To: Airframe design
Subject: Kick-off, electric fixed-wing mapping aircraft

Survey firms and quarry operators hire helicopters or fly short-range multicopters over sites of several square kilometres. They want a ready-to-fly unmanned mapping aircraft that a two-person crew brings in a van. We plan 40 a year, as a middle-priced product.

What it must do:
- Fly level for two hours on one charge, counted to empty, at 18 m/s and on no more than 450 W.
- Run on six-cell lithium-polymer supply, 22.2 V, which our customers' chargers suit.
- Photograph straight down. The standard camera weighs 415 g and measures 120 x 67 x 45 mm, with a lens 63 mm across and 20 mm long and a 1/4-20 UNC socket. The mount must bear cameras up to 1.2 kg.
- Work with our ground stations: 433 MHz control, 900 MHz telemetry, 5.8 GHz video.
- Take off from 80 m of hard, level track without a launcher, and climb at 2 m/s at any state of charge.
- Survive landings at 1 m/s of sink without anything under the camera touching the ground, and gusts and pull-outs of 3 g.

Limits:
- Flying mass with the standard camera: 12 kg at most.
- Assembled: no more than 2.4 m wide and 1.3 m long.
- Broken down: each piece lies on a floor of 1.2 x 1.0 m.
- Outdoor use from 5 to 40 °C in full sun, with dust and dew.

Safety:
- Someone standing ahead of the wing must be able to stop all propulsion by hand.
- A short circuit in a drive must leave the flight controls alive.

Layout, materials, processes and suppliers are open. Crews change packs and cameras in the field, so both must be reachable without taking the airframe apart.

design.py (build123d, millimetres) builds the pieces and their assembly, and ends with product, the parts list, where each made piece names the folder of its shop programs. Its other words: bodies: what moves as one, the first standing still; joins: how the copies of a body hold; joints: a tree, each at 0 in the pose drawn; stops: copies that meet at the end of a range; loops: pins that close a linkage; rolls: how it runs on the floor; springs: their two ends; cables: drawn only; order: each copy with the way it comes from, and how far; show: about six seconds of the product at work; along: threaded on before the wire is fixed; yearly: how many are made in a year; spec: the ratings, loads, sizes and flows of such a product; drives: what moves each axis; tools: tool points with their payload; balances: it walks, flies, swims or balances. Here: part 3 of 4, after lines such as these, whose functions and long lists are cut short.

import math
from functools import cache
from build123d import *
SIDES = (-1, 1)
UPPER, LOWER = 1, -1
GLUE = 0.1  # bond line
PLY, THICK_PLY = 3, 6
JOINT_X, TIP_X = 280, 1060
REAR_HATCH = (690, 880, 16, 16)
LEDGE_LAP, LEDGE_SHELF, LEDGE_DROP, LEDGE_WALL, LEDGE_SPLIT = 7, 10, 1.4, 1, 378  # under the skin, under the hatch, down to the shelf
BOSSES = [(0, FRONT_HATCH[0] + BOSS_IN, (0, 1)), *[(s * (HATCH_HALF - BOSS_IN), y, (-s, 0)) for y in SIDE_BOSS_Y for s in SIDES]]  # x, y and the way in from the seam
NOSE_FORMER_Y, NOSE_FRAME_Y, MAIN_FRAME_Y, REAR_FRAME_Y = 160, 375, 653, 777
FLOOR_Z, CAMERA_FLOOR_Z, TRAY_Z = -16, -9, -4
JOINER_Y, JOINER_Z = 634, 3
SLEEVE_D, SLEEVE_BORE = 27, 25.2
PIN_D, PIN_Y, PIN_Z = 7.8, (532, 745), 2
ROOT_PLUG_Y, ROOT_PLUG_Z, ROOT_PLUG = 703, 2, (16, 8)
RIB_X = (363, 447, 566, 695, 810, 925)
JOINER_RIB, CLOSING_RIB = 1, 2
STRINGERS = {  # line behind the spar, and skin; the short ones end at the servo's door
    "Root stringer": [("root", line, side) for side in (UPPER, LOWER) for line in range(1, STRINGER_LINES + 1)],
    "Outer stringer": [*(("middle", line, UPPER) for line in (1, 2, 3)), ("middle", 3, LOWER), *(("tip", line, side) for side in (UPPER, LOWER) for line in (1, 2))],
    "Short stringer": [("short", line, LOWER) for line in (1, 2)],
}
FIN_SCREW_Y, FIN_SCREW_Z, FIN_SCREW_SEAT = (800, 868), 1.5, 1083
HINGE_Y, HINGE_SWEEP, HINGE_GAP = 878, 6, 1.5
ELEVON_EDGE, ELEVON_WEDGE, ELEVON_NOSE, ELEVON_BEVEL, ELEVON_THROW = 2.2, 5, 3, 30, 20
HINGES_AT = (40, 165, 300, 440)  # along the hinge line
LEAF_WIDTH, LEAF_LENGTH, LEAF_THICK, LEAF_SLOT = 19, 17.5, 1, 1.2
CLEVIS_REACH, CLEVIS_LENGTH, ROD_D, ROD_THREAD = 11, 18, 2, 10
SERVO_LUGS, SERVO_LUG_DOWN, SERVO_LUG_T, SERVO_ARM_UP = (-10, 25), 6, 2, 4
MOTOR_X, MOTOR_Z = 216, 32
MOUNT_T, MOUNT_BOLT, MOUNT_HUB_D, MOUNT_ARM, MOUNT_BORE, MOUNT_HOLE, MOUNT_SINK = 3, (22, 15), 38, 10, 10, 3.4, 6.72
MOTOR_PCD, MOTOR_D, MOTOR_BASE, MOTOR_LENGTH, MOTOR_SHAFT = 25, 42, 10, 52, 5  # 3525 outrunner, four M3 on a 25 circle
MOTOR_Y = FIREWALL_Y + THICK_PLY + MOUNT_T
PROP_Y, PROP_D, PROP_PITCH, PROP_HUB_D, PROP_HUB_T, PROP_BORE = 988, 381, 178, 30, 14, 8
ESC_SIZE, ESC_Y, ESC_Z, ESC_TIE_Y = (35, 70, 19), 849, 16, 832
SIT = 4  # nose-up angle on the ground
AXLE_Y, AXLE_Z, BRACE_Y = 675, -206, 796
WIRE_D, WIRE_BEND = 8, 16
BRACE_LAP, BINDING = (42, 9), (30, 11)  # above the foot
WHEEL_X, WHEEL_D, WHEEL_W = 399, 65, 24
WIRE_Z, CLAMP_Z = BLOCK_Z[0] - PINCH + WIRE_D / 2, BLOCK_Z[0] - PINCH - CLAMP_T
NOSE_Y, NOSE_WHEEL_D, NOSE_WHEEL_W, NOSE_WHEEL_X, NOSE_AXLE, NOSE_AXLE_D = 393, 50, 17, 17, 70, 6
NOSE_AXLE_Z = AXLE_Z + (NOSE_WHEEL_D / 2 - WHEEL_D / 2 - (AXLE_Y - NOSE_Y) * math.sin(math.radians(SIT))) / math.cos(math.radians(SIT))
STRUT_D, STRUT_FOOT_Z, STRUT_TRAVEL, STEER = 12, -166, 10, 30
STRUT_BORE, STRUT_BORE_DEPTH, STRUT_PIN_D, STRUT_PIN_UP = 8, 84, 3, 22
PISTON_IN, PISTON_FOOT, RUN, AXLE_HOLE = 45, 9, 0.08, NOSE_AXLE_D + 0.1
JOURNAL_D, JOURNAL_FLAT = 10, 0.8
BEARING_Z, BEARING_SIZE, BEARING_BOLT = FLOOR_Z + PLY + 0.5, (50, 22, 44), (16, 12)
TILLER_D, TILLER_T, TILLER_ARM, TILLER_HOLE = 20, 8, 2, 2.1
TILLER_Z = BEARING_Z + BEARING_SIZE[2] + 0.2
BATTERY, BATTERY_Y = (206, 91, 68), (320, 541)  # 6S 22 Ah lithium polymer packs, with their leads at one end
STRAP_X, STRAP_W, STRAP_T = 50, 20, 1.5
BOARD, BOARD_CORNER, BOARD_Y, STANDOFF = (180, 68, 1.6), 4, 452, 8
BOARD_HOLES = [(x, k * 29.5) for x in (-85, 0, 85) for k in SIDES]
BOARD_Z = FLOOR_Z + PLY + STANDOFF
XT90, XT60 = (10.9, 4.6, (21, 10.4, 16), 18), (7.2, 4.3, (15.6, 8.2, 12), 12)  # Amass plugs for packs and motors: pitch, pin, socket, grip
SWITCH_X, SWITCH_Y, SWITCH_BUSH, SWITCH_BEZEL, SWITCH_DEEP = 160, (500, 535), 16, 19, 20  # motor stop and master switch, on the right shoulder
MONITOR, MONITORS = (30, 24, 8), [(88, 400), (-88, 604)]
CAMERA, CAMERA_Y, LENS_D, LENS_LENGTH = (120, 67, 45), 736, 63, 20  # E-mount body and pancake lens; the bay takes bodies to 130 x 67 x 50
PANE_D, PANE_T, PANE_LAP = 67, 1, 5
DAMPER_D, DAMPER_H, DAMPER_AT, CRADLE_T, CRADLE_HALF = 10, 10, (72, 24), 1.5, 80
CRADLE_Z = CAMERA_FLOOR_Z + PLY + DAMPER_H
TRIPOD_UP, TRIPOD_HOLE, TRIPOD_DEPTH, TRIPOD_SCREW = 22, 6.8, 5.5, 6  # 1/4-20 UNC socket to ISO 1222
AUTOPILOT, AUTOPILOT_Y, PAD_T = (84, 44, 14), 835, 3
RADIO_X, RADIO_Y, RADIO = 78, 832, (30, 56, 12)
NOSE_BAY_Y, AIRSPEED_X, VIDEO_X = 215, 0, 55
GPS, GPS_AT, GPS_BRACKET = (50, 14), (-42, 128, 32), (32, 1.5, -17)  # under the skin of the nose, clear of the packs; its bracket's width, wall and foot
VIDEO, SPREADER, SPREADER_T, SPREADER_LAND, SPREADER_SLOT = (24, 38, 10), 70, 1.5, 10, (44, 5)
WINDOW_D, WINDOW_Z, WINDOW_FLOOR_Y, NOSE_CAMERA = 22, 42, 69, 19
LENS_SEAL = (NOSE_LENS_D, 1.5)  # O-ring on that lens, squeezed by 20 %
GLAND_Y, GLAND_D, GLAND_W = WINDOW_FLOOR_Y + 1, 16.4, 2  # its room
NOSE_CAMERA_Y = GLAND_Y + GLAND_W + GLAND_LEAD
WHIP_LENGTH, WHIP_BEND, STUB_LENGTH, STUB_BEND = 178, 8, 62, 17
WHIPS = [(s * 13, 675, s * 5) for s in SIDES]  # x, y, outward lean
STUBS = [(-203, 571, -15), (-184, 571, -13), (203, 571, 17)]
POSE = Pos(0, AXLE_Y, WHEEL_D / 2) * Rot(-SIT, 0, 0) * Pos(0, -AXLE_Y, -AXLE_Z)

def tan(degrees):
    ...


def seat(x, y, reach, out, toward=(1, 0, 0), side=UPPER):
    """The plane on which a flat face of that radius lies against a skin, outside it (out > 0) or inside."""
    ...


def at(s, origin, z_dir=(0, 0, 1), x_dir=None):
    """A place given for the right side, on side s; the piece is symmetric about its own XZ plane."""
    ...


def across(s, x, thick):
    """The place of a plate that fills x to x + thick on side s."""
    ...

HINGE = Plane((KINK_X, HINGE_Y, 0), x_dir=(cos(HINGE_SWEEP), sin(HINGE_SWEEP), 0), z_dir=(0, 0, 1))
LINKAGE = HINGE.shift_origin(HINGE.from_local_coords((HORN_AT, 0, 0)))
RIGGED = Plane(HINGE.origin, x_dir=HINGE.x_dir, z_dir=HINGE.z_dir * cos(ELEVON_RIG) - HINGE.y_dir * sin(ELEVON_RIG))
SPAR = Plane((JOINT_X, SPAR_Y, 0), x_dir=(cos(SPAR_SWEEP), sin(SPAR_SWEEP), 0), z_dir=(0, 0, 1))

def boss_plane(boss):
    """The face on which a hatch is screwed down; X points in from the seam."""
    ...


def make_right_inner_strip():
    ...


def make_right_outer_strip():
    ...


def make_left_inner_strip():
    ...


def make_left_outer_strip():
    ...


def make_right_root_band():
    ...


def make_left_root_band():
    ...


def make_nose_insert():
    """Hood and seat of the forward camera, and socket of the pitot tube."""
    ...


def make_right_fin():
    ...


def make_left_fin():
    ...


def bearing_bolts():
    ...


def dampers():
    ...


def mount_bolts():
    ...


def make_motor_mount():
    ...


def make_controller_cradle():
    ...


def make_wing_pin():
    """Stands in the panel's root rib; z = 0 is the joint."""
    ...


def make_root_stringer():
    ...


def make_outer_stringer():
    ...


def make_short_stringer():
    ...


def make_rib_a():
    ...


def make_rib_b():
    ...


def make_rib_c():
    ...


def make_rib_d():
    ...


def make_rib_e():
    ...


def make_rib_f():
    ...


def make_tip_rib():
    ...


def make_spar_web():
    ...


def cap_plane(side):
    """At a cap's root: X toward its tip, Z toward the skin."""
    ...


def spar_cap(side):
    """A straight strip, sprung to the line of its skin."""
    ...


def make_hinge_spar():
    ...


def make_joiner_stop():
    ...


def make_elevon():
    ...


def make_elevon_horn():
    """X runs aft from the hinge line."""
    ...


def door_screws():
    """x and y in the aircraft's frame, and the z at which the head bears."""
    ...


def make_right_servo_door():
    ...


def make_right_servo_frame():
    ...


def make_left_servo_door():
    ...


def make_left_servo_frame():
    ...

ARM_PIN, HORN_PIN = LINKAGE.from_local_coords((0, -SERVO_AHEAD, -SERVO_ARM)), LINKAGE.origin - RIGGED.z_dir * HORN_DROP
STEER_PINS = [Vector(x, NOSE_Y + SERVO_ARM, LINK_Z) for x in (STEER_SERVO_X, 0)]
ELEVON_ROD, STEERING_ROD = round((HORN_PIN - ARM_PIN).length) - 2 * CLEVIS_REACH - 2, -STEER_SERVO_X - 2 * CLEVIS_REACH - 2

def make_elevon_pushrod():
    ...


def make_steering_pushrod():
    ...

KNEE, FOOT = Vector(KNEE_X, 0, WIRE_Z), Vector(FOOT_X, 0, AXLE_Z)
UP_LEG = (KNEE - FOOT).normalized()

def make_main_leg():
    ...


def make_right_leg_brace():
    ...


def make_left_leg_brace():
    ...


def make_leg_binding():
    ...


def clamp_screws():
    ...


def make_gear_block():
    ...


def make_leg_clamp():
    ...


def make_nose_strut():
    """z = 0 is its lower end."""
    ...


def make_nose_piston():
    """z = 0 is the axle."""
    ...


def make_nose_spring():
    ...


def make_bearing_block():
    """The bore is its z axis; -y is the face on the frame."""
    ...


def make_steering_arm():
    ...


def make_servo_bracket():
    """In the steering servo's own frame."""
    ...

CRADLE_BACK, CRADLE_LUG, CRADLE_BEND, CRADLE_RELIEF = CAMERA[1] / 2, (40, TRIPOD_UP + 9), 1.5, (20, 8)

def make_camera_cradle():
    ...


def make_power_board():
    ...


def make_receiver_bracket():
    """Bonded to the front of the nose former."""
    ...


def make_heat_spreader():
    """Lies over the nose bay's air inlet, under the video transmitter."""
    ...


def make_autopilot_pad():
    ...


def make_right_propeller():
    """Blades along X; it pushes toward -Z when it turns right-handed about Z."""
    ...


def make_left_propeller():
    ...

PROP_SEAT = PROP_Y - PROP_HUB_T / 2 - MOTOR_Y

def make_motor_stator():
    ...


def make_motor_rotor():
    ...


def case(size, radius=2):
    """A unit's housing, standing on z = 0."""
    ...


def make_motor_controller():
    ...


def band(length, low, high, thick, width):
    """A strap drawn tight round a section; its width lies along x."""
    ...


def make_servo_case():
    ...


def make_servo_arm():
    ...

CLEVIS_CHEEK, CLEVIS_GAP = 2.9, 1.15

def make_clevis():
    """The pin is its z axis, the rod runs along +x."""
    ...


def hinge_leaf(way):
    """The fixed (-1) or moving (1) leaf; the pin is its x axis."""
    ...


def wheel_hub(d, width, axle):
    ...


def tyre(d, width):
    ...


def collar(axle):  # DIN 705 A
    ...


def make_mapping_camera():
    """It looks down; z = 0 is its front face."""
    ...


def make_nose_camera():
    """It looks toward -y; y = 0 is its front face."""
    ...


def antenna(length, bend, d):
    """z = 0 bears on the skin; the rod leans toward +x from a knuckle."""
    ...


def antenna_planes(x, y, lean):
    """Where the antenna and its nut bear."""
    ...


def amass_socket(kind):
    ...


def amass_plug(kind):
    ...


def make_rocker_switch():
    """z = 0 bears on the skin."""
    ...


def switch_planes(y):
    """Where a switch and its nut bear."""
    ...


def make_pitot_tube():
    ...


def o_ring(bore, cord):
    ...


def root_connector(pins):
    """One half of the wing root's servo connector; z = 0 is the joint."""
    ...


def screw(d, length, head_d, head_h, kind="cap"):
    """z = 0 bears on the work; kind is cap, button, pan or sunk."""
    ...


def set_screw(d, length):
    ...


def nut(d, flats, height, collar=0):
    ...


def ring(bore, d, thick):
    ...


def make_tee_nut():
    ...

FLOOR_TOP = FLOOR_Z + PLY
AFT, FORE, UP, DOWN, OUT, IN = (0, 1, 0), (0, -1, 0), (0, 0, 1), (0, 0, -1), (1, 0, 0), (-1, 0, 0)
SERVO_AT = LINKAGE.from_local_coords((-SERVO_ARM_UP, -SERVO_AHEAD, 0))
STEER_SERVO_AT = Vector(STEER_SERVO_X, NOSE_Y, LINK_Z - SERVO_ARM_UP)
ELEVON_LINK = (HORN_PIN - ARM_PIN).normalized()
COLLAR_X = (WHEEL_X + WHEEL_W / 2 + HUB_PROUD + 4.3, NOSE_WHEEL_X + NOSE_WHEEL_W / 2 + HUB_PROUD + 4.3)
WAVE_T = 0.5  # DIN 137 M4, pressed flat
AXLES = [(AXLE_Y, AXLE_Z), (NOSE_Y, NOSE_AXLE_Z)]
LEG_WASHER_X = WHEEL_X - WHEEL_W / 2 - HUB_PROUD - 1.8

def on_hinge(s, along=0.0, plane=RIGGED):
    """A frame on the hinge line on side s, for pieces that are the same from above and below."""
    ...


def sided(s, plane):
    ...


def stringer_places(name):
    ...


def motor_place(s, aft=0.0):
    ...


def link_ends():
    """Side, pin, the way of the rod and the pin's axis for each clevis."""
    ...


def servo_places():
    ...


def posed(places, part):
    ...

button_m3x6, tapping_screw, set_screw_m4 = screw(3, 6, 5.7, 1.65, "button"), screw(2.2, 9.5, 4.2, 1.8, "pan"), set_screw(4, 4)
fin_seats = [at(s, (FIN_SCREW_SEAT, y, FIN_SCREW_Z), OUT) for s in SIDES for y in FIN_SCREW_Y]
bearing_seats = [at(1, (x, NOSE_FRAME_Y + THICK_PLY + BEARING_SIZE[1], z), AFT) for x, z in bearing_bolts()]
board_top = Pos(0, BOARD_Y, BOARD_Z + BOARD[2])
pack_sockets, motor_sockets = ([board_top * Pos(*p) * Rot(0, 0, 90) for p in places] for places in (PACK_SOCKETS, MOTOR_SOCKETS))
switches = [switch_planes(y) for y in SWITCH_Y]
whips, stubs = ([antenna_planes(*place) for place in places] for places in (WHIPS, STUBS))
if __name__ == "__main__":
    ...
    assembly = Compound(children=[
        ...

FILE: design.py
        *posed([across(s, RIB_X[0], PLY) for s in SIDES], make_rib_a()),  # Rib A
        *posed([across(s, RIB_X[1], PLY) for s in SIDES], make_rib_b()),  # Rib B
        *posed([across(s, RIB_X[2], PLY) for s in SIDES], make_rib_c()),  # Rib C
        *posed([across(s, RIB_X[3], PLY) for s in SIDES], make_rib_d()),  # Rib D
        *posed([across(s, RIB_X[4], PLY) for s in SIDES], make_rib_e()),  # Rib E
        *posed([across(s, RIB_X[5], PLY) for s in SIDES], make_rib_f()),  # Rib F
        *posed([across(s, TIP_X - THICK_PLY, THICK_PLY) for s in SIDES], make_tip_rib()),  # Tip rib
        *posed([at(s, SPAR.origin, UP, SPAR.x_dir) for s in SIDES], make_spar_web()),  # Spar web
        *posed([sided(s, cap_plane(UPPER)) for s in SIDES], spar_cap(UPPER)),  # Upper spar cap
        *posed([sided(s, cap_plane(LOWER)) for s in SIDES], spar_cap(LOWER)),  # Lower spar cap
        *posed(stringer_places("Root stringer"), make_root_stringer()),  # Root stringer
        *posed(stringer_places("Outer stringer"), make_outer_stringer()),  # Outer stringer
        *posed(stringer_places("Short stringer"), make_short_stringer()),  # Short stringer
        POSE * make_left_inner_strip(),  # Left inner strip-1
        POSE * make_right_inner_strip(),  # Right inner strip-1
        POSE * make_left_outer_strip(),  # Left outer strip-1
        POSE * make_right_outer_strip(),  # Right outer strip-1
        *posed([at(s, HINGE.from_local_coords((0, -HINGE_GAP - THICK_PLY / 2, 0)), UP, HINGE.x_dir) for s in SIDES], make_hinge_spar()),  # Hinge spar
        *posed([at(s, (JOINT_X + 0.5, JOINER_Y, JOINER_Z), OUT) for s in SIDES], ring(SLEEVE_BORE, SLEEVE_D, RIB_X[JOINER_RIB] + PLY - JOINT_X - 0.5)),  # Panel sleeve
        *posed([at(s, (RIB_X[JOINER_RIB] + PLY + GLUE, JOINER_Y, JOINER_Z), OUT) for s in SIDES], make_joiner_stop()),  # Joiner stop
        *posed([at(s, (JOINT_X, y, PIN_Z), IN) for s in SIDES for y in PIN_Y], make_wing_pin()),  # Wing pin
        *posed([at(s, (JOINT_X, ROOT_PLUG_Y, ROOT_PLUG_Z), IN, AFT) for s in SIDES], root_connector(True)),  # Root plug
        POSE * make_left_root_band(),  # Left root band-1
        POSE * make_right_root_band(),  # Right root band-1
        POSE * make_left_fin(),  # Left fin-1
        POSE * make_right_fin(),  # Right fin-1
        *posed([at(s, (TIP_X - THICK_PLY, y, FIN_SCREW_Z), OUT) for s in SIDES for y in FIN_SCREW_Y] + [at(1, (x, NOSE_FRAME_Y - THICK_PLY, z), AFT) for x, z in bearing_bolts()], make_tee_nut()),  # Tee nut
        *posed(fin_seats + bearing_seats, ring(4.3, 9, WAVE_T)),  # Wave washer
        *posed([place * Pos(0, 0, WAVE_T) for place in fin_seats], screw(4, 30, 7, 4)),  # Fin screw

        *posed(map(on_hinge, SIDES), make_elevon()),  # Elevon
        *posed([on_hinge(s, u, HINGE) for s in SIDES for u in HINGES_AT], hinge_leaf(-1)),  # Fixed hinge leaf
        *posed([on_hinge(s, u) for s in SIDES for u in HINGES_AT], hinge_leaf(1)),  # Moving hinge leaf
        *posed([at(s, LINKAGE.origin, RIGGED.z_dir, RIGGED.y_dir) for s in SIDES], make_elevon_horn()),  # Elevon horn
        POSE * make_left_servo_frame(),  # Left servo frame-1
        POSE * make_right_servo_frame(),  # Right servo frame-1
        POSE * make_left_servo_door(),  # Left servo door-1
        POSE * make_right_servo_door(),  # Right servo door-1
        *posed([at(s, p, DOWN) for s in SIDES for p in door_screws()], tapping_screw),  # Door screw
        *posed(servo_places(), make_servo_case()),  # Servo
        *posed([*(at(s, SERVO_AT, HINGE.x_dir, DOWN) for s in SIDES), at(1, STEER_SERVO_AT, UP, AFT)], make_servo_arm()),  # Servo arm
        *posed([place * Pos(x, 0, -SERVO_LUG_DOWN) for place in servo_places() for x in SERVO_LUGS], tapping_screw),  # Servo screw
        *posed([at(s, pin, axis, way) for s, pin, way, axis in link_ends()], make_clevis()),  # Clevis
        *posed([at(s, pin + axis * CLEVIS_CHEEK, axis) for s, pin, _, axis in link_ends()], screw(2, 8, 3.8, 2)),  # Clevis screw
        *posed([at(s, pin - axis * CLEVIS_CHEEK, -axis) for s, pin, _, axis in link_ends()], nut(2, 4, 1.6, 0.6)),  # Clevis screw nut
        *posed([at(s, pin + way * CLEVIS_LENGTH, way) for s, pin, way, _ in link_ends()], nut(2, 4, 1.6)),  # Clevis lock nut
        *posed([at(s, (ARM_PIN + HORN_PIN) / 2, ELEVON_LINK) for s in SIDES], make_elevon_pushrod()),  # Elevon pushrod
        POSE * at(1, (STEER_PINS[0] + STEER_PINS[1]) / 2, OUT) * make_steering_pushrod(),  # Steering pushrod-1

        *posed([motor_place(s, -MOUNT_T) for s in SIDES], make_motor_mount()),  # Motor mount
        *posed(map(motor_place, SIDES), make_motor_stator()),  # Motor stator
        *posed(map(motor_place, SIDES), make_motor_rotor()),  # Motor rotor
        *posed([motor_place(s, -MOUNT_T) * p * Rot(180, 0, 0) for s in SIDES for p in PolarLocations(MOTOR_PCD / 2, 4, 45)], screw(3, 8, 6.72, 1.86, "sunk")),  # Motor screw, thread lock
        *posed([motor_place(s) * Pos(*p) for s in SIDES for p in mount_bolts()], screw(3, 16, 5.5, 3)),  # Mount bolt
        *posed([motor_place(s, -MOUNT_T - THICK_PLY - 0.5) * Pos(*p) for s in SIDES for p in mount_bolts()], ring(3.2, 7, 0.5)),  # Mount washer
        *posed([motor_place(s, -MOUNT_T - THICK_PLY - 0.5) * Pos(*p) * Rot(180, 0, 0) for s in SIDES for p in mount_bolts()], nut(3, 5.5, 2.4, 1.6)),  # Mount nut
        POSE * Pos(-MOTOR_X, PROP_Y, MOTOR_Z) * Rot(-90, 0, 0) * Rot(0, 0, 90) * make_left_propeller(),  # Left propeller-1
        POSE * Pos(MOTOR_X, PROP_Y, MOTOR_Z) * Rot(-90, 0, 0) * Rot(0, 0, 90) * make_right_propeller(),  # Right propeller-1
        *posed([motor_place(s, PROP_SEAT + PROP_HUB_T) for s in SIDES], ring(8.4, 24, 2)),  # Propeller washer
        *posed([motor_place(s, PROP_SEAT + PROP_HUB_T + 2) for s in SIDES], nut(8, 13, 6.8, 2.4)),  # Propeller nut

        *posed([Pos(s * MOTOR_X, ESC_Y, ESC_Z) for s in SIDES], make_controller_cradle()),  # Controller cradle
        *posed([Pos(s * MOTOR_X, ESC_Y, ESC_Z) for s in SIDES], make_motor_controller()),  # Motor controller
        *posed([at(s, (MOTOR_X, ESC_TIE_Y, ESC_Z), UP, AFT) for s in SIDES], band(ESC_SIZE[0], -2, ESC_SIZE[2], 1.2, 4.8)),  # Cable tie

        *posed([at(s, (0, y, 0), UP, OUT) for s in SIDES for y in (AXLE_Y, BRACE_Y)], make_gear_block()),  # Gear block
        *posed([at(s, (0, y, CLAMP_Z), UP, OUT) for s in SIDES for y in (AXLE_Y, BRACE_Y)], make_leg_clamp()),  # Leg clamp
        *posed([at(s, (x, y + v, CLAMP_Z), DOWN) for s in SIDES for y in (AXLE_Y, BRACE_Y) for x, v in clamp_screws()], screw(2.9, 25, 5.5, 2.4, "pan")),  # Clamp screw
        *posed([at(s, (0, AXLE_Y, 0), UP, OUT) for s in SIDES], make_main_leg()),  # Main leg
        POSE * Pos(0, AXLE_Y, 0) * make_left_leg_brace(),  # Left leg brace-1
        POSE * Pos(0, AXLE_Y, 0) * make_right_leg_brace(),  # Right leg brace-1
        *posed([at(s, FOOT + UP_LEG * BINDING[1] + Vector(0, AXLE_Y + WIRE_D / 2 + 0.025, 0), UP_LEG, AFT) for s in SIDES], make_leg_binding()),  # Leg binding
        *posed([at(s, (LEG_WASHER_X, *AXLES[0]), OUT) for s in SIDES], ring(8.4, 16, 1.6)),  # Main wheel washer
        *posed([at(s, (STRUT_D / 2, *AXLES[1]), OUT) for s in SIDES], ring(6.4, 12, 1.6)),  # Nose wheel washer
        *posed([at(s, (WHEEL_X, *AXLES[0]), OUT) for s in SIDES], wheel_hub(WHEEL_D, WHEEL_W, WIRE_D)),  # Main hub
        *posed([at(s, (WHEEL_X, *AXLES[0]), OUT) for s in SIDES], tyre(WHEEL_D, WHEEL_W)),  # Main tyre
        *posed([at(s, (NOSE_WHEEL_X, *AXLES[1]), OUT) for s in SIDES], wheel_hub(NOSE_WHEEL_D, NOSE_WHEEL_W, NOSE_AXLE_D)),  # Nose hub
        *posed([at(s, (NOSE_WHEEL_X, *AXLES[1]), OUT) for s in SIDES], tyre(NOSE_WHEEL_D, NOSE_WHEEL_W)),  # Nose tyre
        *posed([at(s, (COLLAR_X[0], *AXLES[0]), OUT, AFT) for s in SIDES], collar(WIRE_D)),  # Main collar
        *posed([at(s, (COLLAR_X[1], *AXLES[1]), OUT, AFT) for s in SIDES], collar(NOSE_AXLE_D)),  # Nose collar
        *posed([at(s, (x, y + d / 2 + 4, z), AFT) for x, (y, z), d in zip(COLLAR_X, AXLES, (WIRE_D, NOSE_AXLE_D)) for s in SIDES], set_screw_m4),  # Collar screw, thread lock
        POSE * Pos(0, NOSE_Y, BEARING_Z) * make_bearing_block(),  # Bearing block-1
        *posed([place * Pos(0, 0, WAVE_T) for place in bearing_seats], screw(4, 35, 7, 4)),  # Bearing bolt
        POSE * Pos(0, NOSE_Y, STRUT_FOOT_Z) * make_nose_strut(),  # Nose strut-1
        POSE * Pos(0, NOSE_Y, STRUT_FOOT_Z + PISTON_IN) * make_nose_spring(),  # Nose spring-1
        POSE * Pos(0, NOSE_Y, NOSE_AXLE_Z) * make_nose_piston(),  # Nose piston-1
        POSE * at(1, (-STRUT_D / 2, NOSE_Y, STRUT_FOOT_Z + STRUT_PIN_UP), OUT) * ring(0, STRUT_PIN_D, STRUT_D),  # Guide pin-1
        POSE * at(1, (-NOSE_AXLE / 2, *AXLES[1]), OUT) * ring(0, NOSE_AXLE_D, NOSE_AXLE),  # Nose axle-1
        POSE * at(1, (0, NOSE_Y, NOSE_AXLE_Z - PISTON_FOOT), DOWN) * set_screw(4, 6),  # Axle screw, thread lock-1
        POSE * Pos(0, NOSE_Y, TILLER_Z) * make_steering_arm(),  # Steering arm-1
        POSE * at(1, (JOURNAL_D / 2 - JOURNAL_FLAT + 6, NOSE_Y, TILLER_Z + TILLER_T / 2), OUT) * set_screw(4, 6),  # Steering arm screw, thread lock-1
        POSE * Pos(STEER_SERVO_AT) * make_servo_bracket(),  # Servo bracket-1

        *posed([Pos(0, y, FLOOR_TOP) for y in BATTERY_Y], case(BATTERY, 4)),  # Battery
        *posed([Pos(s * STRAP_X, y, FLOOR_TOP) for y in BATTERY_Y for s in SIDES], band(BATTERY[1], -PLY, BATTERY[2], STRAP_T, STRAP_W)),  # Battery strap
        POSE * Pos(0, BOARD_Y, BOARD_Z) * make_power_board(),  # Power board-1
        *posed([Pos(x, BOARD_Y + y, FLOOR_TOP) for x, y in BOARD_HOLES], nut(3, 5.5, STANDOFF)),  # Standoff
        *posed([board_top * Pos(*p) for p in BOARD_HOLES], button_m3x6),  # Board screw, thread lock
        *posed([at(1, (x, BOARD_Y + y, FLOOR_Z), DOWN) for x, y in BOARD_HOLES] + [at(1, (*p, CAMERA_FLOOR_Z), DOWN) for p in dampers()], button_m3x6),  # Floor screw, thread lock
        *posed(pack_sockets, amass_socket(XT90)),  # Pack socket
        *posed(pack_sockets, amass_plug(XT90)),  # Pack plug
        *posed(motor_sockets, amass_socket(XT60)),  # Motor socket
        *posed(motor_sockets, amass_plug(XT60)),  # Motor plug
        POSE * Location(switches[0][0]) * make_rocker_switch(),  # Motor stop switch-1
        POSE * Location(switches[1][0]) * make_rocker_switch(),  # Master switch-1
        *posed([inner.offset(-3) for _, inner in switches], nut(SWITCH_BUSH, SWITCH_BEZEL, 3)),  # Switch nut
        *posed([Pos(*p, FLOOR_TOP) for p in MONITORS], case(MONITOR)),  # Cell monitor
        POSE * Location(seat(0, CAMERA_Y, PANE_D / 2, -GLUE / 2, side=LOWER).offset(-PANE_T)) * ring(0, PANE_D, PANE_T),  # Camera pane-1
        *posed([Pos(*p, CAMERA_FLOOR_Z + PLY) for p in dampers()], ring(3, DAMPER_D, DAMPER_H)),  # Camera damper
        POSE * Pos(0, CAMERA_Y, CRADLE_Z) * make_camera_cradle(),  # Camera cradle-1
        *posed([Pos(*p, CRADLE_Z + CRADLE_T) for p in dampers()], button_m3x6),  # Cradle screw, thread lock
        POSE * Pos(0, CAMERA_Y, CRADLE_Z + CRADLE_T) * make_mapping_camera(),  # Mapping camera-1
        POSE * at(1, (0, CAMERA_Y + CRADLE_BACK + CRADLE_T, CRADLE_Z + CRADLE_T + TRIPOD_UP), AFT) * screw(6.35, TRIPOD_SCREW, 11, 3.4, "button"),  # Camera screw-1
        POSE * Pos(0, AUTOPILOT_Y, TRAY_Z + PLY) * make_autopilot_pad(),  # Autopilot pad-1
        POSE * Pos(0, AUTOPILOT_Y, TRAY_Z + PLY + PAD_T) * case(AUTOPILOT, 4),  # Autopilot-1
        POSE * Pos(-RADIO_X, RADIO_Y, TRAY_Z + PLY) * case(RADIO),  # Telemetry modem-1
        POSE * Pos(RADIO_X, RADIO_Y, TRAY_Z + PLY) * case(RADIO),  # Control receiver-1
        POSE * make_receiver_bracket(),  # Receiver bracket-1
        POSE * Pos(GPS_AT) * ring(0, *GPS),  # Satellite receiver-1
        POSE * Pos(AIRSPEED_X, NOSE_BAY_Y, FLOOR_TOP) * case((18, 24, 10)),  # Airspeed sensor-1
        POSE * Pos(VIDEO_X, NOSE_BAY_Y, FLOOR_TOP) * make_heat_spreader(),  # Heat spreader-1
        POSE * Pos(VIDEO_X, NOSE_BAY_Y, FLOOR_TOP + SPREADER_T) * case(VIDEO),  # Video transmitter-1
        POSE * make_nose_insert(),  # Nose insert-1
        POSE * Pos(0, NOSE_CAMERA_Y, WINDOW_Z) * make_nose_camera(),  # Nose camera-1
        *posed([at(s, (NOSE_CAMERA / 2 + GLUE + 2, NOSE_CAMERA_Y + 9, WINDOW_Z), OUT) for s in SIDES], screw(2, 5, 3.8, 2)),  # Nose camera screw
        POSE * at(1, (0, GLAND_Y + GLAND_W / 2, WINDOW_Z), AFT) * o_ring(*LENS_SEAL),  # Lens seal-1
        POSE * make_pitot_tube(),  # Pitot tube-1
        *posed([outer for outer, _ in whips], antenna(WHIP_LENGTH, WHIP_BEND, 5.6)),  # Whip antenna
        *posed([outer for outer, _ in stubs], antenna(STUB_LENGTH, STUB_BEND, 6.6)),  # Stub antenna
        *posed([inner.offset(-3) for _, inner in whips + stubs], nut(6, 10, 3)),  # Antenna nut
    ])


# ---------------------------------------------------------------- product

def point(p, s=1):
    """An airframe point, on side s, as it stands on the ground."""
    p = Vector(p)
    return [round(v, 3) for v in (POSE * Pos(s * p.X, p.Y, p.Z)).position]


def way(v, s=1):
    v = Vector(v)
    return [round(c, 5) for c in Vector(s * v.X, v.Y, v.Z).rotate(Axis.X, -SIT)]


def copies(name, *numbers):
    return [f"{name}-{n}" for n in numbers]


def first(name, count):
    return copies(name, *range(1, count + 1))


def ones(names):
    return [f"{name}-1" for name in names]


def share(name, n, each):
    """The nth set of so many copies."""
    return copies(name, *range((n - 1) * each + 1, n * each + 1))


def stringers(n, side):
    """The copies on one skin of the nth panel."""
    return [copy for name, places in STRINGERS.items() for copy, place in zip(share(name, n, len(places)), places) if place[2] == side]


def rod_ends(n):
    return [copy for name in ("Clevis", "Clevis screw", "Clevis screw nut", "Clevis lock nut") for copy in share(name, n, 2)]


def made(name, material, finish, **more):
    return {name: {"folder": name.lower().replace(" ", "_"), "material": material, "finish": finish, **more}}


def thread(male, d, pitch, a, b):
    return {"male": male, "d": d, "pitch": pitch, "from": list(a), "to": list(b)}


def put(names, toward=None, travel=0, s=1, **more):
    step = {"put": [names] if isinstance(names, str) else list(names), **more}
    return {**step, "from": way(toward, s), "travel": travel} if toward else step


def led(names, *moves, s=1):
    return put(names, path=[way(move, s) for move in moves])


def group(name, *steps):
    return {"group": name, "steps": list(steps)}


def cable(d, finish, *corners, s=1):
    """A cable along straights, with bends of a little over three diameters."""
    corners, stops = [Vector(p) for p in corners], []
    ways = [(b - a).normalized() for a, b in zip(corners, corners[1:])]
    for p, u, v in zip(corners[1:], ways, ways[1:]):
        reach = max(3.2 * d * tan(u.get_angle(v) / 2), 2)
        stops += [(p - u * reach, u), (p + v * reach, v)]
    return {"d": d, "finish": finish, "through": [["airframe", point(p, s), way(v, s)] for p, v in [(corners[0], ways[0]), *stops, (corners[-1], ways[-1])]]}


HANDS = [(-1, 1, "Left"), (1, 2, "Right")]  # side, copy, name
RIBS = [f"Rib {letter}" for letter in "ABCDEF"]
GREEN, BLACK, NYLON = "#14962a paint", "black plastic", "white plastic"
MOTOR = "brushless outrunner motor 3525, 390 rpm/V, 22.2 V, 45 A for 30 s"  # wound for a 15 x 7 propeller on six cells
SERVO = "25 g metal-gear servo 6 V, 0.6 N m, with potentiometer and 22 mm arm"
ELEVON_HINGE = "pinned nylon hinge 19 x 35 x 1"
MAIN_WHEEL, NOSE_WHEEL = "model aircraft wheel 65 x 24, bore 8", "model aircraft wheel 50 x 17, bore 6"
SWITCH, SWITCH_THREAD = "rocker switch 28 V DC 6 A, sealed to IP65, M16 x 1 bush", [thread(True, SWITCH_BUSH, 1, (0, 0, 0), (0, 0, 6 - SWITCH_DEEP))]
LEDGES, POD_STRIPS = ["Front ledge", "Middle ledge", "Rear ledge"], ["Nose strip", "Left shoulder strip", "Right shoulder strip"]
PANEL_STRIPS = {Hand: [f"{Hand} inner strip", f"{Hand} outer strip"] for _, _, Hand in HANDS}
ANTENNA_STUD = [thread(True, 6, 0.75, (0, 0, 0), (0, 0, -6))]

PIECES = {
    **{k: v for name in ("Pod top", "Pod belly", "Front hatch", "Left top skin", "Right top skin", "Left bottom skin", "Right bottom skin")
       for k, v in made(name, "ABS", GREEN).items()},
    **{k: v for name in ("Rear hatch", "Left fin", "Right fin", "Left fairing", "Right fairing", "Left servo door", "Right servo door") for k, v in made(name, "PA12", GREEN).items()},
    **{k: v for name in (*LEDGES, *POD_STRIPS, *PANEL_STRIPS["Left"], *PANEL_STRIPS["Right"], "Controller cradle", "Left servo frame", "Right servo frame", "Servo bracket", "Receiver bracket", "Nose insert")
       for k, v in made(name, "PA12", BLACK).items()},
    **{k: v for name in STRINGERS for k, v in made(name, "cedar", "cedar").items()},
    **{k: v for name in ("Web", "Nose former", "Nose frame", "Nose doubler", "Main frame", "Rear frame", "Front floor", "Rear floor", "Camera floor", "Avionics tray", "Inner motor rib",
                         "Outer motor rib", "Pod root rib", "Firewall", "Panel root rib", *RIBS, "Tip rib", "Spar web", "Hinge spar", "Joiner stop")
       for k, v in made(name, "plywood", "plywood").items()},
    **made("Blister", "PA12", NYLON),
    **made("Elevon", "cedar", GREEN),
    **made("Elevon horn", "phenolic laminate", BLACK),
    **made("Elevon pushrod", "stainless steel 304", "stainless steel", threads=[thread(True, 2, 0.4, (0, 0, k * ELEVON_ROD / 2), (0, 0, k * (ELEVON_ROD / 2 - ROD_THREAD))) for k in SIDES]),
    **made("Steering pushrod", "stainless steel 304", "stainless steel", threads=[thread(True, 2, 0.4, (0, 0, k * STEERING_ROD / 2), (0, 0, k * (STEERING_ROD / 2 - ROD_THREAD))) for k in SIDES]),
    **made("Latch bush", "aluminium 6061-T6", "aluminium"),
    **made("Wing pin", "aluminium 7075-T6", "aluminium"),
    **made("Motor mount", "aluminium 6061-T6", "aluminium"),
    **made("Gear block", "beech", "beech"),
    **made("Leg clamp", "aluminium 6061-T6", "aluminium"),
    **made("Main leg", "stainless spring steel 301", "stainless steel"),
    **made("Left leg brace", "stainless spring steel 301", "stainless steel"),
    **made("Right leg brace", "stainless spring steel 301", "stainless steel"),
    **made("Bearing block", "acetal (POM)", NYLON),
    **made("Nose strut", "aluminium 7075-T6", "aluminium"),
    **made("Nose piston", "stainless steel 303", "stainless steel"),
    **made("Nose spring", "spring steel", "steel"),
    **made("Steering arm", "aluminium 6061-T6", "aluminium"),
    **made("Camera cradle", "aluminium 5052-H32", "aluminium"),
    **made("Heat spreader", "aluminium 5052-H32", "black anodised aluminium"),
    **made("Autopilot pad", "foam", "dark grey foam"),
    **made("Power board", "FR4", "green"),

    "Pod sleeve": {"bought": "glass fibre tube 27 x 25.2, 559 long", "finish": "#d8d2a8 plastic", "grams": 72},
    "Panel sleeve": {"bought": "glass fibre tube 27 x 25.2, 169.5 long", "finish": "#d8d2a8 plastic", "grams": 22},
    "Joiner": {"bought": "carbon fibre tube 25 x 22, 900 long", "finish": BLACK, "material": "carbon fibre", "grams": 152},
    **{f"{skin} spar cap": {"bought": f"pultruded carbon fibre strip 8 x 1.5, 821 long, {skin.lower()} length", "finish": BLACK, "material": "carbon fibre", "grams": 15} for skin in ("Upper", "Lower")},
    "Front gasket": {"bought": "closed-cell foam sealing tape 5 x 2, self-adhesive, 1300 long", "finish": "dark grey foam", "material": "foam", "grams": 2},
    "Rear gasket": {"bought": "closed-cell foam sealing tape 5 x 2, self-adhesive, 790 long", "finish": "dark grey foam", "material": "foam", "grams": 1.2},
    "Camera pane": {"bought": "coated glass window 67 x 1", "finish": "clear", "material": "glass", "grams": 9},
    "Left root band": {"bought": "white wing joint tape 68 x 0.2, left length", "finish": NYLON, "material": "PVC", "grams": 12, "flexible": True},
    "Right root band": {"bought": "white wing joint tape 68 x 0.2, right length", "finish": NYLON, "material": "PVC", "grams": 12, "flexible": True},
    "Root socket": {"bought": "3-pole servo socket, panel mount, 5 A", "finish": BLACK, "grams": 2},
    "Root plug": {"bought": "3-pole servo plug, panel mount, 5 A", "finish": BLACK, "grams": 2},
    "Fixed hinge leaf": {"bought": ELEVON_HINGE, "finish": NYLON, "material": "PA6", "grams": 0.5},
    "Moving hinge leaf": {"bought": ELEVON_HINGE, "finish": NYLON, "material": "PA6", "grams": 0.6},
    "Servo": {"bought": SERVO, "finish": BLACK, "grams": 24},
    "Servo arm": {"bought": SERVO, "finish": BLACK, "grams": 1},
    "Clevis": {"bought": "M2 clevis with screw pin", "finish": "black anodised aluminium", "material": "aluminium", "grams": 0.8,
               "threads": [thread(False, 2, 0.4, (CLEVIS_LENGTH, 0, 0), (9, 0, 0)), thread(False, 2, 0.4, (0, 0, -CLEVIS_GAP), (0, 0, -CLEVIS_CHEEK))]},
    "Motor stator": {"bought": MOTOR, "finish": "black anodised aluminium", "grams": 150,
                     "threads": [thread(False, 3, 0.5, p.position, p.position + Vector(0, 0, 7)) for p in PolarLocations(MOTOR_PCD / 2, 4, 45)]},
    "Motor rotor": {"bought": MOTOR, "finish": "black anodised aluminium", "grams": 105, "threads": [thread(True, 8, 1.25, (0, 0, PROP_SEAT + PROP_HUB_T), (0, 0, PROP_SEAT + 28))]},
    "Left propeller": {"bought": "beech propeller 15 x 7, left hand", "finish": "#c98a4b paint", "material": "beech", "grams": 42},
    "Right propeller": {"bought": "beech propeller 15 x 7, right hand", "finish": "#c98a4b paint", "material": "beech", "grams": 42},
    "Motor controller": {"bought": "brushless speed controller 80 A, 6S, sensorless", "finish": "#1c3f8f plastic", "grams": 85},
    "Cable tie": {"bought": "cable tie 4.8 x 160", "finish": BLACK, "material": "PA6", "grams": 1, "flexible": True},
    "Leg binding": {"bought": "tinned copper binding wire 0.8", "finish": "tin", "material": "copper", "grams": 4},
    "Main hub": {"bought": MAIN_WHEEL, "finish": "dark grey plastic", "material": "PA6", "grams": 14},
    "Main tyre": {"bought": MAIN_WHEEL, "finish": "black rubber", "material": "rubber", "grams": 24},
    "Nose hub": {"bought": NOSE_WHEEL, "finish": "light grey plastic", "material": "PA6", "grams": 6},
    "Nose tyre": {"bought": NOSE_WHEEL, "finish": "dark grey rubber", "material": "rubber", "grams": 13},
    **{f"{leg} collar": {"bought": f"shaft collar DIN 705 A{d}", "finish": "stainless steel", "material": "stainless steel 303", "grams": grams, "threads": [thread(False, 4, 0.7, (d, 0, 0), (d / 2, 0, 0))]}
       for leg, d, grams in (("Main", WIRE_D, 9), ("Nose", NOSE_AXLE_D, 5))},
    "Tee nut": {"bought": "pronged tee nut M4", "finish": "zinc steel", "material": "steel", "grams": 1.6, "threads": [thread(False, 4, 0.7, (0, 0, -1), (0, 0, THICK_PLY - 0.5))]},
    "Standoff": {"bought": "hexagon spacer M3 x 8, tapped through", "finish": "brass", "material": "brass", "grams": 1.3, "threads": [thread(False, 3, 0.5, (0, 0, 0), (0, 0, STANDOFF))]},
    "Camera damper": {"bought": "vibration mount 10 x 10, M3 bush at each end", "finish": "dark grey", "grams": 2,
                      "threads": [thread(False, 3, 0.5, (0, 0, 0), (0, 0, 4)), thread(False, 3, 0.5, (0, 0, DAMPER_H), (0, 0, DAMPER_H - 5))]},
    "Battery": {"bought": "lithium polymer battery 6S 22.2 V 22 Ah 25C, with balance lead", "finish": "#2b2b30 plastic", "grams": 2490},
    "Cell monitor": {"bought": "6S cell monitor with thermistor, for low-cell and heat protection", "finish": BLACK, "grams": 7},
    "Battery strap": {"bought": "hook-and-loop strap 20 x 400", "finish": "red fabric", "material": "fabric", "grams": 6, "flexible": True},
    "Pack socket": {"bought": "XT90 board socket, 90 A", "finish": "yellow plastic", "grams": 7},
    "Pack plug": {"bought": "XT90 cable plug, 90 A", "finish": "yellow plastic", "grams": 8},
    "Motor socket": {"bought": "XT60 board socket, 60 A", "finish": "yellow plastic", "grams": 3.5},
    "Motor plug": {"bought": "XT60 cable plug, 60 A", "finish": "yellow plastic", "grams": 3.5},
    "Motor stop switch": {"bought": f"red {SWITCH}", "finish": "red plastic", "grams": 5, "threads": SWITCH_THREAD},
    "Master switch": {"bought": f"black {SWITCH}", "finish": BLACK, "grams": 5, "threads": SWITCH_THREAD},
    "Switch nut": {"bought": "panel nut M16 x 1", "finish": BLACK, "material": "PA6", "grams": 0.4, "threads": [thread(False, SWITCH_BUSH, 1, (0, 0, 0), (0, 0, 3))]},
    "Mapping camera": {"bought": "24 megapixel mirrorless camera with 20 mm lens", "finish": BLACK, "grams": 415,
                       "threads": [thread(False, 6.35, 1.27, (0, CRADLE_BACK, TRIPOD_UP), (0, CRADLE_BACK - TRIPOD_DEPTH, TRIPOD_UP))]},
    "Camera screw": {"bought": "camera screw 1/4-20 UNC x 6", "finish": "stainless steel", "material": "stainless steel 304", "grams": 3, "threads": [thread(True, 6.35, 1.27, (0, 0, 0), (0, 0, -TRIPOD_SCREW))]},
    "Autopilot": {"bought": "autopilot 5 V 2.5 W, with gyros, barometer, logger and servo rail", "finish": "light grey plastic", "grams": 35},
    "Telemetry modem": {"bought": "telemetry modem 900 MHz, 5 V 4 W", "finish": "#1c3f8f plastic", "grams": 22},
    "Control receiver": {"bought": "16-channel control receiver 433 MHz, 5 V 0.5 W", "finish": BLACK, "grams": 20},
    "Satellite receiver": {"bought": "GNSS receiver with compass, 5 V 0.3 W", "finish": BLACK, "grams": 32},
    "Airspeed sensor": {"bought": "differential pressure sensor, 5 V", "finish": BLACK, "grams": 4},
    "Video transmitter": {"bought": "video transmitter 5.8 GHz 1 W, 7 to 26 V", "finish": "red anodised aluminium", "grams": 14},
    "Nose camera": {"bought": "19 mm video camera, 5 V 1 W", "finish": BLACK, "grams": 8,
                    "threads": [thread(False, 2, 0.4, (s * NOSE_CAMERA / 2, 9, 0), (s * (NOSE_CAMERA / 2 - 4), 9, 0)) for s in SIDES]},
    "Pitot tube": {"bought": "pitot-static tube 4 x 100", "finish": "aluminium", "material": "aluminium", "grams": 4},
    "Whip antenna": {"bought": "433 MHz whip antenna with folding knuckle, through-hole mount", "finish": "#dcdcdc plastic", "grams": 11, "threads": ANTENNA_STUD},
    "Stub antenna": {"bought": "stub antenna with folding knuckle, through-hole mount", "finish": BLACK, "grams": 7, "threads": ANTENNA_STUD},
    "Guide pin": {"bought": "centre-grooved pin ISO 8742 3 x 12", "finish": "stainless steel", "material": "stainless steel 303", "grams": 0.7},
    "Propeller washer": {"bought": "wide washer ISO 7093 M8", "finish": "stainless steel", "material": "stainless steel 304", "grams": 6},
    **{name: {"bought": size} for name, size in {
        "Insert": "INSERT M3x4", "Hatch screw, nylon patch": "ISO7380 M3x6", "Fairing screw, nylon patch": "ISO7380 M3x6", "Board screw, thread lock": "ISO7380 M3x6", "Floor screw, thread lock": "ISO7380 M3x6",
        "Cradle screw, thread lock": "ISO7380 M3x6", "Wing screw, nylon patch": "ISO4026 M5x8", "Fin screw": "ISO4762 M4x30", "Bearing bolt": "ISO4762 M4x35", "Wave washer": "DIN137 M4", "Door screw": "TAPPING 2.2x9.5",
        "Servo screw": "TAPPING 2.2x9.5", "Clevis screw": "ISO4762 M2x8", "Clevis screw nut": "ISO10511 M2", "Clevis lock nut": "ISO4032 M2", "Motor screw, thread lock": "ISO10642 M3x8", "Mount bolt": "ISO4762 M3x16", "Mount washer": "ISO7089 M3",
        "Mount nut": "ISO10511 M3", "Propeller nut": "ISO7040 M8", "Clamp screw": "TAPPING 2.9x25", "Main wheel washer": "ISO7089 M8", "Nose wheel washer": "ISO7089 M6", "Lens seal": "ORING 14x1.5", "Collar screw, thread lock": "ISO4026 M4x4",
        "Axle screw, thread lock": "ISO4026 M4x6", "Nose axle": "ISO2338 6x70", "Steering arm screw, thread lock": "ISO4026 M4x6", "Nose camera screw": "ISO4762 M2x5", "Antenna nut": "ISO4035 M6x0.75"}.items()},
}

BODIES = {"airframe": ["Pod belly-1"]}
JOINTS, LOOPS, DRIVES, JOINS = [], [], [], []
for s, n, Hand in HANDS:
    hand, hinge_axis = Hand.lower(), way(HINGE.x_dir * s, s)
    BODIES |= {
        f"{hand} propeller": [f"Motor rotor-{n}", f"{Hand} propeller-1", f"Propeller washer-{n}", f"Propeller nut-{n}"],
        f"{hand} elevon": [f"Elevon-{n}", f"Elevon horn-{n}", *share("Moving hinge leaf", n, 4)],
        f"{hand} servo arm": [f"Servo arm-{n}"],
        f"{hand} pushrod": [f"Elevon pushrod-{n}", *rod_ends(n)],
        f"{hand} main wheel": [f"Main hub-{n}", f"Main tyre-{n}"],
        f"{hand} nose wheel": [f"Nose hub-{n}", f"Nose tyre-{n}"],
    }
    JOINTS += [
        {"name": f"{hand} propeller", "type": "hinge", "on": "airframe", "moves": f"{hand} propeller", "at": point((MOTOR_X, MOTOR_Y + 25, MOTOR_Z), s), "axis": way(AFT)},
        {"name": f"{hand} elevon", "type": "hinge", "on": "airframe", "moves": f"{hand} elevon", "at": point(LINKAGE.origin, s), "axis": hinge_axis, "range": [-ELEVON_THROW, ELEVON_THROW]},
        {"name": f"{hand} servo", "type": "hinge", "on": "airframe", "moves": f"{hand} servo arm", "at": point(SERVO_AT, s), "axis": hinge_axis},
        {"name": f"{hand} pushrod", "type": "hinge", "on": f"{hand} servo arm", "moves": f"{hand} pushrod", "at": point(ARM_PIN, s), "axis": hinge_axis},
        {"name": f"{hand} main wheel", "type": "hinge", "on": "airframe", "moves": f"{hand} main wheel", "at": point((WHEEL_X, *AXLES[0]), s), "axis": way(OUT)},
    ]
    LOOPS.append({"between": [f"{hand} pushrod", f"{hand} elevon"], "at": point(HORN_PIN, s), "axis": hinge_axis})
    DRIVES += [
        {"joint": f"{hand} propeller", "by": [f"Motor stator-{n}", f"Motor rotor-{n}"], "rated": 0.6, "peak": 1.1, "speed": 46440, "brake": False},
        {"joint": f"{hand} elevon", "by": [f"Servo-{n}", f"Servo arm-{n}"], "rated": 0.35, "peak": 0.7, "speed": 340, "brake": False},
    ]
BODIES |= {
    "nose strut": ["Nose strut-1", "Steering arm-1", "Steering arm screw, thread lock-1", "Nose spring-1"],
    "nose piston": ["Nose piston-1", "Guide pin-1", "Nose axle-1", "Axle screw, thread lock-1", *first("Nose wheel washer", 2), *first("Nose collar", 2), *share("Collar screw, thread lock", 2, 2)],
    "steering servo arm": ["Servo arm-3"],
    "steering pushrod": ["Steering pushrod-1", *rod_ends(3)],
}
JOINTS += [
    {"name": "steering", "type": "hinge", "on": "airframe", "moves": "nose strut", "at": point((0, NOSE_Y, BEARING_Z + BEARING_SIZE[2] / 2)), "axis": way(UP), "range": [-STEER, STEER]},
    {"name": "steering servo", "type": "hinge", "on": "airframe", "moves": "steering servo arm", "at": point(STEER_SERVO_AT), "axis": way(UP)},
    {"name": "steering pushrod", "type": "hinge", "on": "steering servo arm", "moves": "steering pushrod", "at": point(STEER_PINS[0]), "axis": way(UP)},
    {"name": "nose suspension", "type": "slide", "on": "nose strut", "moves": "nose piston", "at": point((0, NOSE_Y, STRUT_FOOT_Z + STRUT_PIN_UP)), "axis": way(UP), "range": [0, STRUT_TRAVEL]},
    *({"name": f"{Hand.lower()} nose wheel", "type": "hinge", "on": "nose piston", "moves": f"{Hand.lower()} nose wheel", "at": point((NOSE_WHEEL_X, *AXLES[1]), s), "axis": way(OUT)} for s, _, Hand in HANDS),
]
LOOPS.append({"between": ["steering pushrod", "nose strut"], "at": point(STEER_PINS[1]), "axis": way(UP)})
DRIVES.append({"joint": "steering", "by": ["Servo-3", "Servo arm-3"], "rated": 0.3, "peak": 0.6, "speed": 400, "brake": False})


def join(how, these, those):
    JOINS.extend([a, b, how] for a in ([these] if isinstance(these, str) else these) for b in ([those] if isinstance(those, str) else those))


# Frames and skins are bonded with filled epoxy; sleeves, pins, bushes and root plugs with the panel on its joiner, so that they line up.
# The skins lap on the strips at the leading edge, and a fillet 10 wide fills the wedge between them at the trailing edge.
# The panels are closed at 40 C, which leaves their skins taut on the frame in the shade and flat in the sun.
CROSS_FRAMES = ["Nose former-1", "Nose frame-1", "Main frame-1", "Rear frame-1"]
FLOOR_PLATES = ["Front floor-1", "Rear floor-1", "Camera floor-1", "Avionics tray-1"]
POD_SKINS = ["Pod top-1", "Pod belly-1"]
join("glue", first("Web", 2), [*CROSS_FRAMES, *FLOOR_PLATES, "Pod sleeve-1", "Pod belly-1"])
join("glue", POD_SKINS, [*CROSS_FRAMES[1:], *first("Pod root rib", 2), *first("Outer motor rib", 2)])
join("glue", POD_SKINS, ones(POD_STRIPS))
join("glue", "Pod top-1", ["Pod belly-1", "Nose insert-1"])
join("glue", ["Pod top-1", *first("Web", 2)], ones(LEDGES))
join("glue", "Front gasket-1", ones(LEDGES[:2]))
join("glue", "Rear gasket-1", "Rear ledge-1")
join("glue", "Pod belly-1", ["Blister-1", "Camera pane-1"])
join("glue", "Nose former-1", "Receiver bracket-1")
join("glue", "Nose insert-1", "Pitot tube-1")
join("glue", "Nose frame-1", ["Nose doubler-1", "Servo bracket-1"])
join("glue", "Nose doubler-1", first("Web", 2))
for base, units in {
    "Receiver bracket-1": "Satellite receiver-1", "Front floor-1": ["Airspeed sensor-1", "Heat spreader-1"], "Heat spreader-1": "Video transmitter-1", "Rear floor-1": first("Cell monitor", 2),
    "Avionics tray-1": ["Autopilot pad-1", "Telemetry modem-1", "Control receiver-1"], "Autopilot pad-1": "Autopilot-1",
}.items():
    join("glue", base, units)  # double-sided tape that peels off, heat-conducting under the transmitter
join("press", "Nose doubler-1", share("Tee nut", 2, 4))  # held by their prongs
join("press", "Nose piston-1", "Guide pin-1")
for kind in ("Pack", "Motor"):
    for n in (1, 2):
        join("solder", "Power board-1", f"{kind} socket-{n}")
        join("press", f"{kind} socket-{n}", f"{kind} plug-{n}")  # sprung contacts that a hand pulls apart
for k, (_, y, _) in enumerate(BOSSES, 1):
    join("press", f"{LEDGES[(y > LEDGE_SPLIT) + (y > REAR_HATCH[0])]}-1", f"Insert-{k}")  # knurled and melted in
for n, plate in enumerate(FLOOR_PLATES[:2], 1):
    join("tie", share("Battery strap", n, 2), [f"Battery-{n}", plate])
for s, n, Hand in HANDS:
    motor_ribs, panel_ribs = [f"Inner motor rib-{n}", f"Outer motor rib-{n}"], [f"{name}-{n}" for name in ("Panel root rib", *RIBS, "Tip rib")]
    join("glue", [*motor_ribs, f"Pod root rib-{n}"], [*CROSS_FRAMES[2:], "Pod sleeve-1"])
    join("glue", motor_ribs, [f"Firewall-{n}", f"Controller cradle-{n}"])
    join("glue", f"Pod root rib-{n}", [*share("Latch bush", n, 2), f"Root socket-{n}"])
    join("press", f"Controller cradle-{n}", copies("Insert", len(BOSSES) + 2 * n - 1, len(BOSSES) + 2 * n))  # knurled and melted in
    join("tie", f"Cable tie-{n}", [f"Controller cradle-{n}", f"Motor controller-{n}"])
    for block, frame in zip(share("Gear block", n, 2), CROSS_FRAMES[2:]):
        join("glue", block, [frame, motor_ribs[0]])
    join("solder", f"Main leg-{n}", [f"{Hand} leg brace-1", f"Main wheel washer-{n}"])
    join("solder", f"Leg binding-{n}", [f"Main leg-{n}", f"{Hand} leg brace-1"])
    join("glue", panel_ribs, [f"Spar web-{n}", f"{Hand} top skin-1", f"{Hand} bottom skin-1"])
    for side, cap, skin in ((UPPER, f"Upper spar cap-{n}", f"{Hand} top skin-1"), (LOWER, f"Lower spar cap-{n}", f"{Hand} bottom skin-1")):
        join("glue", cap, f"Spar web-{n}")
        join("glue", skin, [cap, *stringers(n, side), *ones(PANEL_STRIPS[Hand])])
    join("glue", f"Hinge spar-{n}", [*panel_ribs[4:7], f"{Hand} top skin-1", f"{Hand} bottom skin-1", *share("Fixed hinge leaf", n, 4)])
    join("glue", f"Panel sleeve-{n}", panel_ribs[:3])
    join("glue", f"Joiner stop-{n}", panel_ribs[2])
    join("glue", panel_ribs[0], [*share("Wing pin", n, 2), f"Root plug-{n}"])
    join("press", panel_ribs[-1], share("Tee nut", n, 2))  # held by their prongs
    join("glue", f"{Hand} bottom skin-1", [f"{Hand} top skin-1", f"{Hand} servo frame-1"])
    join("glue", f"Elevon-{n}", [f"Elevon horn-{n}", *share("Moving hinge leaf", n, 4)])
    join("glue", f"{Hand} root band-1", [*POD_SKINS, f"{Hand} top skin-1", f"{Hand} bottom skin-1"])  # self-adhesive, peeled off to take the panel away


def pushrod_steps(name, n, pushrod):
    _, _, along, _ = link_ends()[2 * n - 2]
    s = -1 if n == 1 else 1
    return group(name, put(pushrod), *(put(end, along * k, 12, s) for piece in ("Clevis lock nut", "Clevis") for end, k in zip(share(piece, n, 2), SIDES)))


def panel_steps(s, n, Hand):
    hand, leaves = Hand.lower(), [*share("Fixed hinge leaf", n, 4), *share("Moving hinge leaf", n, 4)]
    return [
        group(f"{hand} root rib", put(f"Panel root rib-{n}"), put([*share("Wing pin", n, 2), f"Root plug-{n}"], OUT, 40, s)),
        group(f"{hand} tip rib", put(f"Tip rib-{n}"), put(share("Tee nut", n, 2), IN, 15, s)),
        group(f"{hand} elevon", put(f"Elevon-{n}"), put(f"Elevon horn-{n}", -RIGGED.z_dir, 30, s), put(leaves, -RIGGED.y_dir, 30, s)),
        group(f"{hand} servo", put(f"{Hand} servo door-1"), put([f"Servo-{n}", f"Servo arm-{n}"], UP, 40), put(share("Servo screw", n, 2), HINGE.x_dir, 30, s)),
        pushrod_steps(f"{hand} pushrod", n, f"Elevon pushrod-{n}"),
        group(f"{hand} panel",
              put(f"Spar web-{n}"),
              put([f"@{hand} root rib"], UP, 60), put([f"{name}-{n}" for name in RIBS], UP, 60), put([f"@{hand} tip rib"], UP, 60),
              put(f"Upper spar cap-{n}", UP, 30), put(f"Lower spar cap-{n}", DOWN, 30),
              put(f"Hinge spar-{n}", AFT, 120),
              put(f"Panel sleeve-{n}", IN, 200, s), led(f"Joiner stop-{n}", (3, 0, 0), (0, 12, 0), (0, 0, 60), s=s),
              put(stringers(n, LOWER), DOWN, 30), put(f"{Hand} bottom skin-1", DOWN, 60), *(put(name, UP, 50) for name in (f"{Hand} servo frame-1", *ones(PANEL_STRIPS[Hand]))),
              put(stringers(n, UPPER), UP, 30), put(f"{Hand} top skin-1", UP, 60),
              led([f"@{hand} elevon"], HINGE.y_dir * (LEAF_LENGTH - 1), (0, 120, 0), s=s),
              put([f"@{hand} servo"], DOWN, 50), put(share("Door screw", n, 4), DOWN, 20),
              put([f"@{hand} pushrod"], DOWN, 30), put(share("Clevis screw", n, 2), HINGE.x_dir, 15, s), put(share("Clevis screw nut", n, 2), -HINGE.x_dir, 10, s)),
        put([f"@{hand} panel"], OUT, 200, s), put(share("Wing screw, nylon patch", n, 2), DOWN, 30),
        put(f"{Hand} root band-1", in_place="wound"),
        put(f"{Hand} fin-1", OUT, 40, s), put(share("Wave washer", n, 2), OUT, 20, s), put(share("Fin screw", n, 2), OUT, 45, s),
    ]

def drive_steps(s, n, Hand):
    hand, washers, nuts = Hand.lower(), share("Mount washer", n, 4), share("Mount nut", n, 4)
    return [
        group(f"{hand} motor", put([f"Motor stator-{n}", f"Motor rotor-{n}"]), put(f"Motor mount-{n}", FORE, 15), put(share("Motor screw, thread lock", n, 4), FORE, 15)),
        put([f"@{hand} motor"], AFT, 60), put(share("Mount bolt", n, 4), AFT, 110),
        *(led(names, (0, -8, 0), (0, 0, 70)) for names in (washers[:2], nuts[:2], washers[2:], nuts[2:])),
        put(f"Motor controller-{n}", UP, 60), put(f"Cable tie-{n}", in_place="tied"),
        put(f"{Hand} fairing-1", UP, 80), put(share("Fairing screw, nylon patch", n, 2), UP, 25),
    ]


def leg_steps(s, n, Hand):
    hand = Hand.lower()
    return [
        group(f"{hand} leg", put(f"Main leg-{n}"), put(f"{Hand} leg brace-1", AFT, 30), put(f"Leg binding-{n}", in_place="wound"), put(f"Main wheel washer-{n}", OUT, 45, s)),
        put([f"@{hand} leg"], DOWN, 50), put(share("Leg clamp", n, 2), DOWN, 30), put(share("Clamp screw", n, 8), DOWN, 30),
        put([f"Main hub-{n}", f"Main tyre-{n}"], OUT, 50, s), put(f"Main collar-{n}", OUT, 20, s), put(f"Collar screw, thread lock-{n}", AFT, 12),
    ]


ORDER = [
    put("Web-1"), put(FLOOR_PLATES, OUT, 20), put("Nose former-1", OUT, 20), put("Web-2", OUT, 20),
    group("nose frame", put("Nose frame-1"), put("Nose doubler-1", FORE, 10), put(share("Tee nut", 2, 4), FORE, 15)),
    put(["Main frame-1", "Rear frame-1"], UP, 130), led(["@nose frame"], (0, 0, 130)),
    put([*first("Inner motor rib", 2), *first("Outer motor rib", 2)], UP, 100), put(first("Firewall", 2), AFT, 20),
    *(step for s, n, Hand in HANDS for step in (
        group(f"{Hand.lower()} pod rib", put(f"Pod root rib-{n}"), put([*share("Latch bush", n, 2), f"Root socket-{n}"], IN, 25, s)),
        put([f"@{Hand.lower()} pod rib"], OUT, 40, s))),
    put("Pod sleeve-1", OUT, 580), put(first("Gear block", 4), DOWN, 50),
    put(first("Controller cradle", 2), UP, 60), put(copies("Insert", *range(len(BOSSES) + 1, len(BOSSES) + 5)), UP, 15),
    put([*first("Standoff", 6), *first("Camera damper", 4)], UP, 110), put(first("Floor screw, thread lock", 10), DOWN, 30),
    put("Bearing block-1", UP, 120), put(share("Wave washer", 2, 4), AFT, 15), put(first("Bearing bolt", 4), AFT, 40),
    group("belly", put("Pod belly-1"), *(put(name, UP, 50) for name in (*ones(POD_STRIPS), "Camera pane-1"))), put(["@belly"], DOWN, 80), put("Blister-1", DOWN, 30),
    group("nose leg", put("Nose strut-1"), put("Nose spring-1", DOWN, 100), put("Nose piston-1", DOWN, 60), put("Guide pin-1", OUT, 20), put("Nose axle-1", OUT, 60), put("Axle screw, thread lock-1", DOWN, 12),
          *(step for s, n, _ in HANDS for step in (
              put(f"Nose wheel washer-{n}", OUT, 40, s), put([f"Nose hub-{n}", f"Nose tyre-{n}"], OUT, 40, s), put(f"Nose collar-{n}", OUT, 20, s), put(f"Collar screw, thread lock-{n + 2}", AFT, 30)))),
    put(["@nose leg"], DOWN, 130), put("Steering arm-1", UP, 80), put("Steering arm screw, thread lock-1", OUT, 15),
    put("Servo bracket-1", UP, 110), put(["Servo-3", "Servo arm-3"], UP, 110), put(share("Servo screw", 3, 2), UP, 80),
    pushrod_steps("steering pushrod", 3, "Steering pushrod-1"), led(["@steering pushrod"], (0, 15, 0), (0, 0, 80)), put(share("Clevis screw", 3, 2), UP, 70),
    led(share("Clevis screw nut", 3, 2), (0, 0, -2.5), (0, 15, 0), (0, 0, 80)),
    put(["Receiver bracket-1", "Airspeed sensor-1", "Heat spreader-1", *first("Cell monitor", 2)], UP, 120), put(["Satellite receiver-1", "Video transmitter-1"], UP, 120),
    group("nose camera", put("Nose insert-1"), put(["Lens seal-1", "Pitot tube-1"], AFT, 140), put("Nose camera-1", AFT, 40), *(put(f"Nose camera screw-{n}", OUT, 12, s) for s, n, _ in HANDS)),
    group("pod top", put("Pod top-1"), led(["@nose camera"], (0, 70, 0), (0, 0, -90)), *(put(name, DOWN, 110) for name in ones(LEDGES)), put(["Front gasket-1", "Rear gasket-1"], UP, 60),
          *(put(f"Insert-{k}", boss_plane(boss).z_dir, 15) for k, boss in enumerate(BOSSES, 1)),
          *(step for k, (name, y) in enumerate(zip(("Motor stop switch-1", "Master switch-1"), SWITCH_Y), 1) for axis in [switch_planes(y)[0].z_dir]
            for step in (put(name, axis, 30), put(f"Switch nut-{k}", -axis, 25))),
          *(step for k, (name, place) in enumerate(zip([*first("Whip antenna", 2), *first("Stub antenna", 3)], WHIPS + STUBS), 1) for axis in [antenna_planes(*place)[0].z_dir]
            for step in (put(name, axis, 20), put(f"Antenna nut-{k}", -axis, 15)))),
    put(["@pod top"], UP, 130),
    *(step for hand in HANDS for step in leg_steps(*hand)),
    put("Joiner-1", OUT, 760),
    *(step for hand in HANDS for step in panel_steps(*hand)),
    *(step for hand in HANDS for step in drive_steps(*hand)),
    group("power board", put("Power board-1"), put([*first("Pack socket", 2), *first("Motor socket", 2)], UP, 15)),
    put(["@power board"], UP, 130), put(first("Board screw, thread lock", 6), UP, 110),
    put(["Autopilot pad-1", "Telemetry modem-1", "Control receiver-1"], UP, 90), put("Autopilot-1", UP, 90),
    group("camera", put("Camera cradle-1"), put("Mapping camera-1", UP, 60), put("Camera screw-1", AFT, 15)),
    put(["@camera"], UP, 120), put(first("Cradle screw, thread lock", 4), UP, 90),
    put(first("Battery", 2), UP, 120), put(first("Battery strap", 4), in_place="threaded"), put([*first("Motor plug", 2), *first("Pack plug", 2)], UP, 100),
    put(["Front hatch-1", "Rear hatch-1"], UP, 60),
    *(put(f"Hatch screw, nylon patch-{k}", boss_plane(boss).z_dir, 15) for k, boss in enumerate(BOSSES, 1)),
    put(["Left propeller-1", "Right propeller-1"], AFT, 45), put(first("Propeller washer", 2), AFT, 25), put(first("Propeller nut", 2), AFT, 25),
]

RED, DARK, RIBBON, COAX = "red rubber", "black rubber", "orange rubber", "#a9713c plastic"
PACK_PLUG_TOP, MOTOR_PLUG_TOP = (BOARD_Z + BOARD[2] + body[2] + grip for _, _, body, grip in (XT90, XT60))
AUTOPILOT_TOP, RADIO_TOP = TRAY_Z + PLY + PAD_T + AUTOPILOT[2], TRAY_Z + PLY + RADIO[2]
VIDEO_TOP, MONITOR_TOP = FLOOR_TOP + SPREADER_T + VIDEO[2], FLOOR_TOP + MONITOR[2]
LANE_Z, WEB_PASS_Y, PACK_LEAD_Z = 28, 476, 34


def to_autopilot(k):
    """The end of the kth signal lane along a pod shoulder: through the rear frame and the web, and down on its socket."""
    x, y, port = 124 + 4 * k, 793 + 4 * k, 10 + 7 * k
    return [(x, 600, LANE_Z), (x, y, LANE_Z), (80, y, LANE_Z), (port, 822, LANE_Z), (port, 822, AUTOPILOT_TOP)]
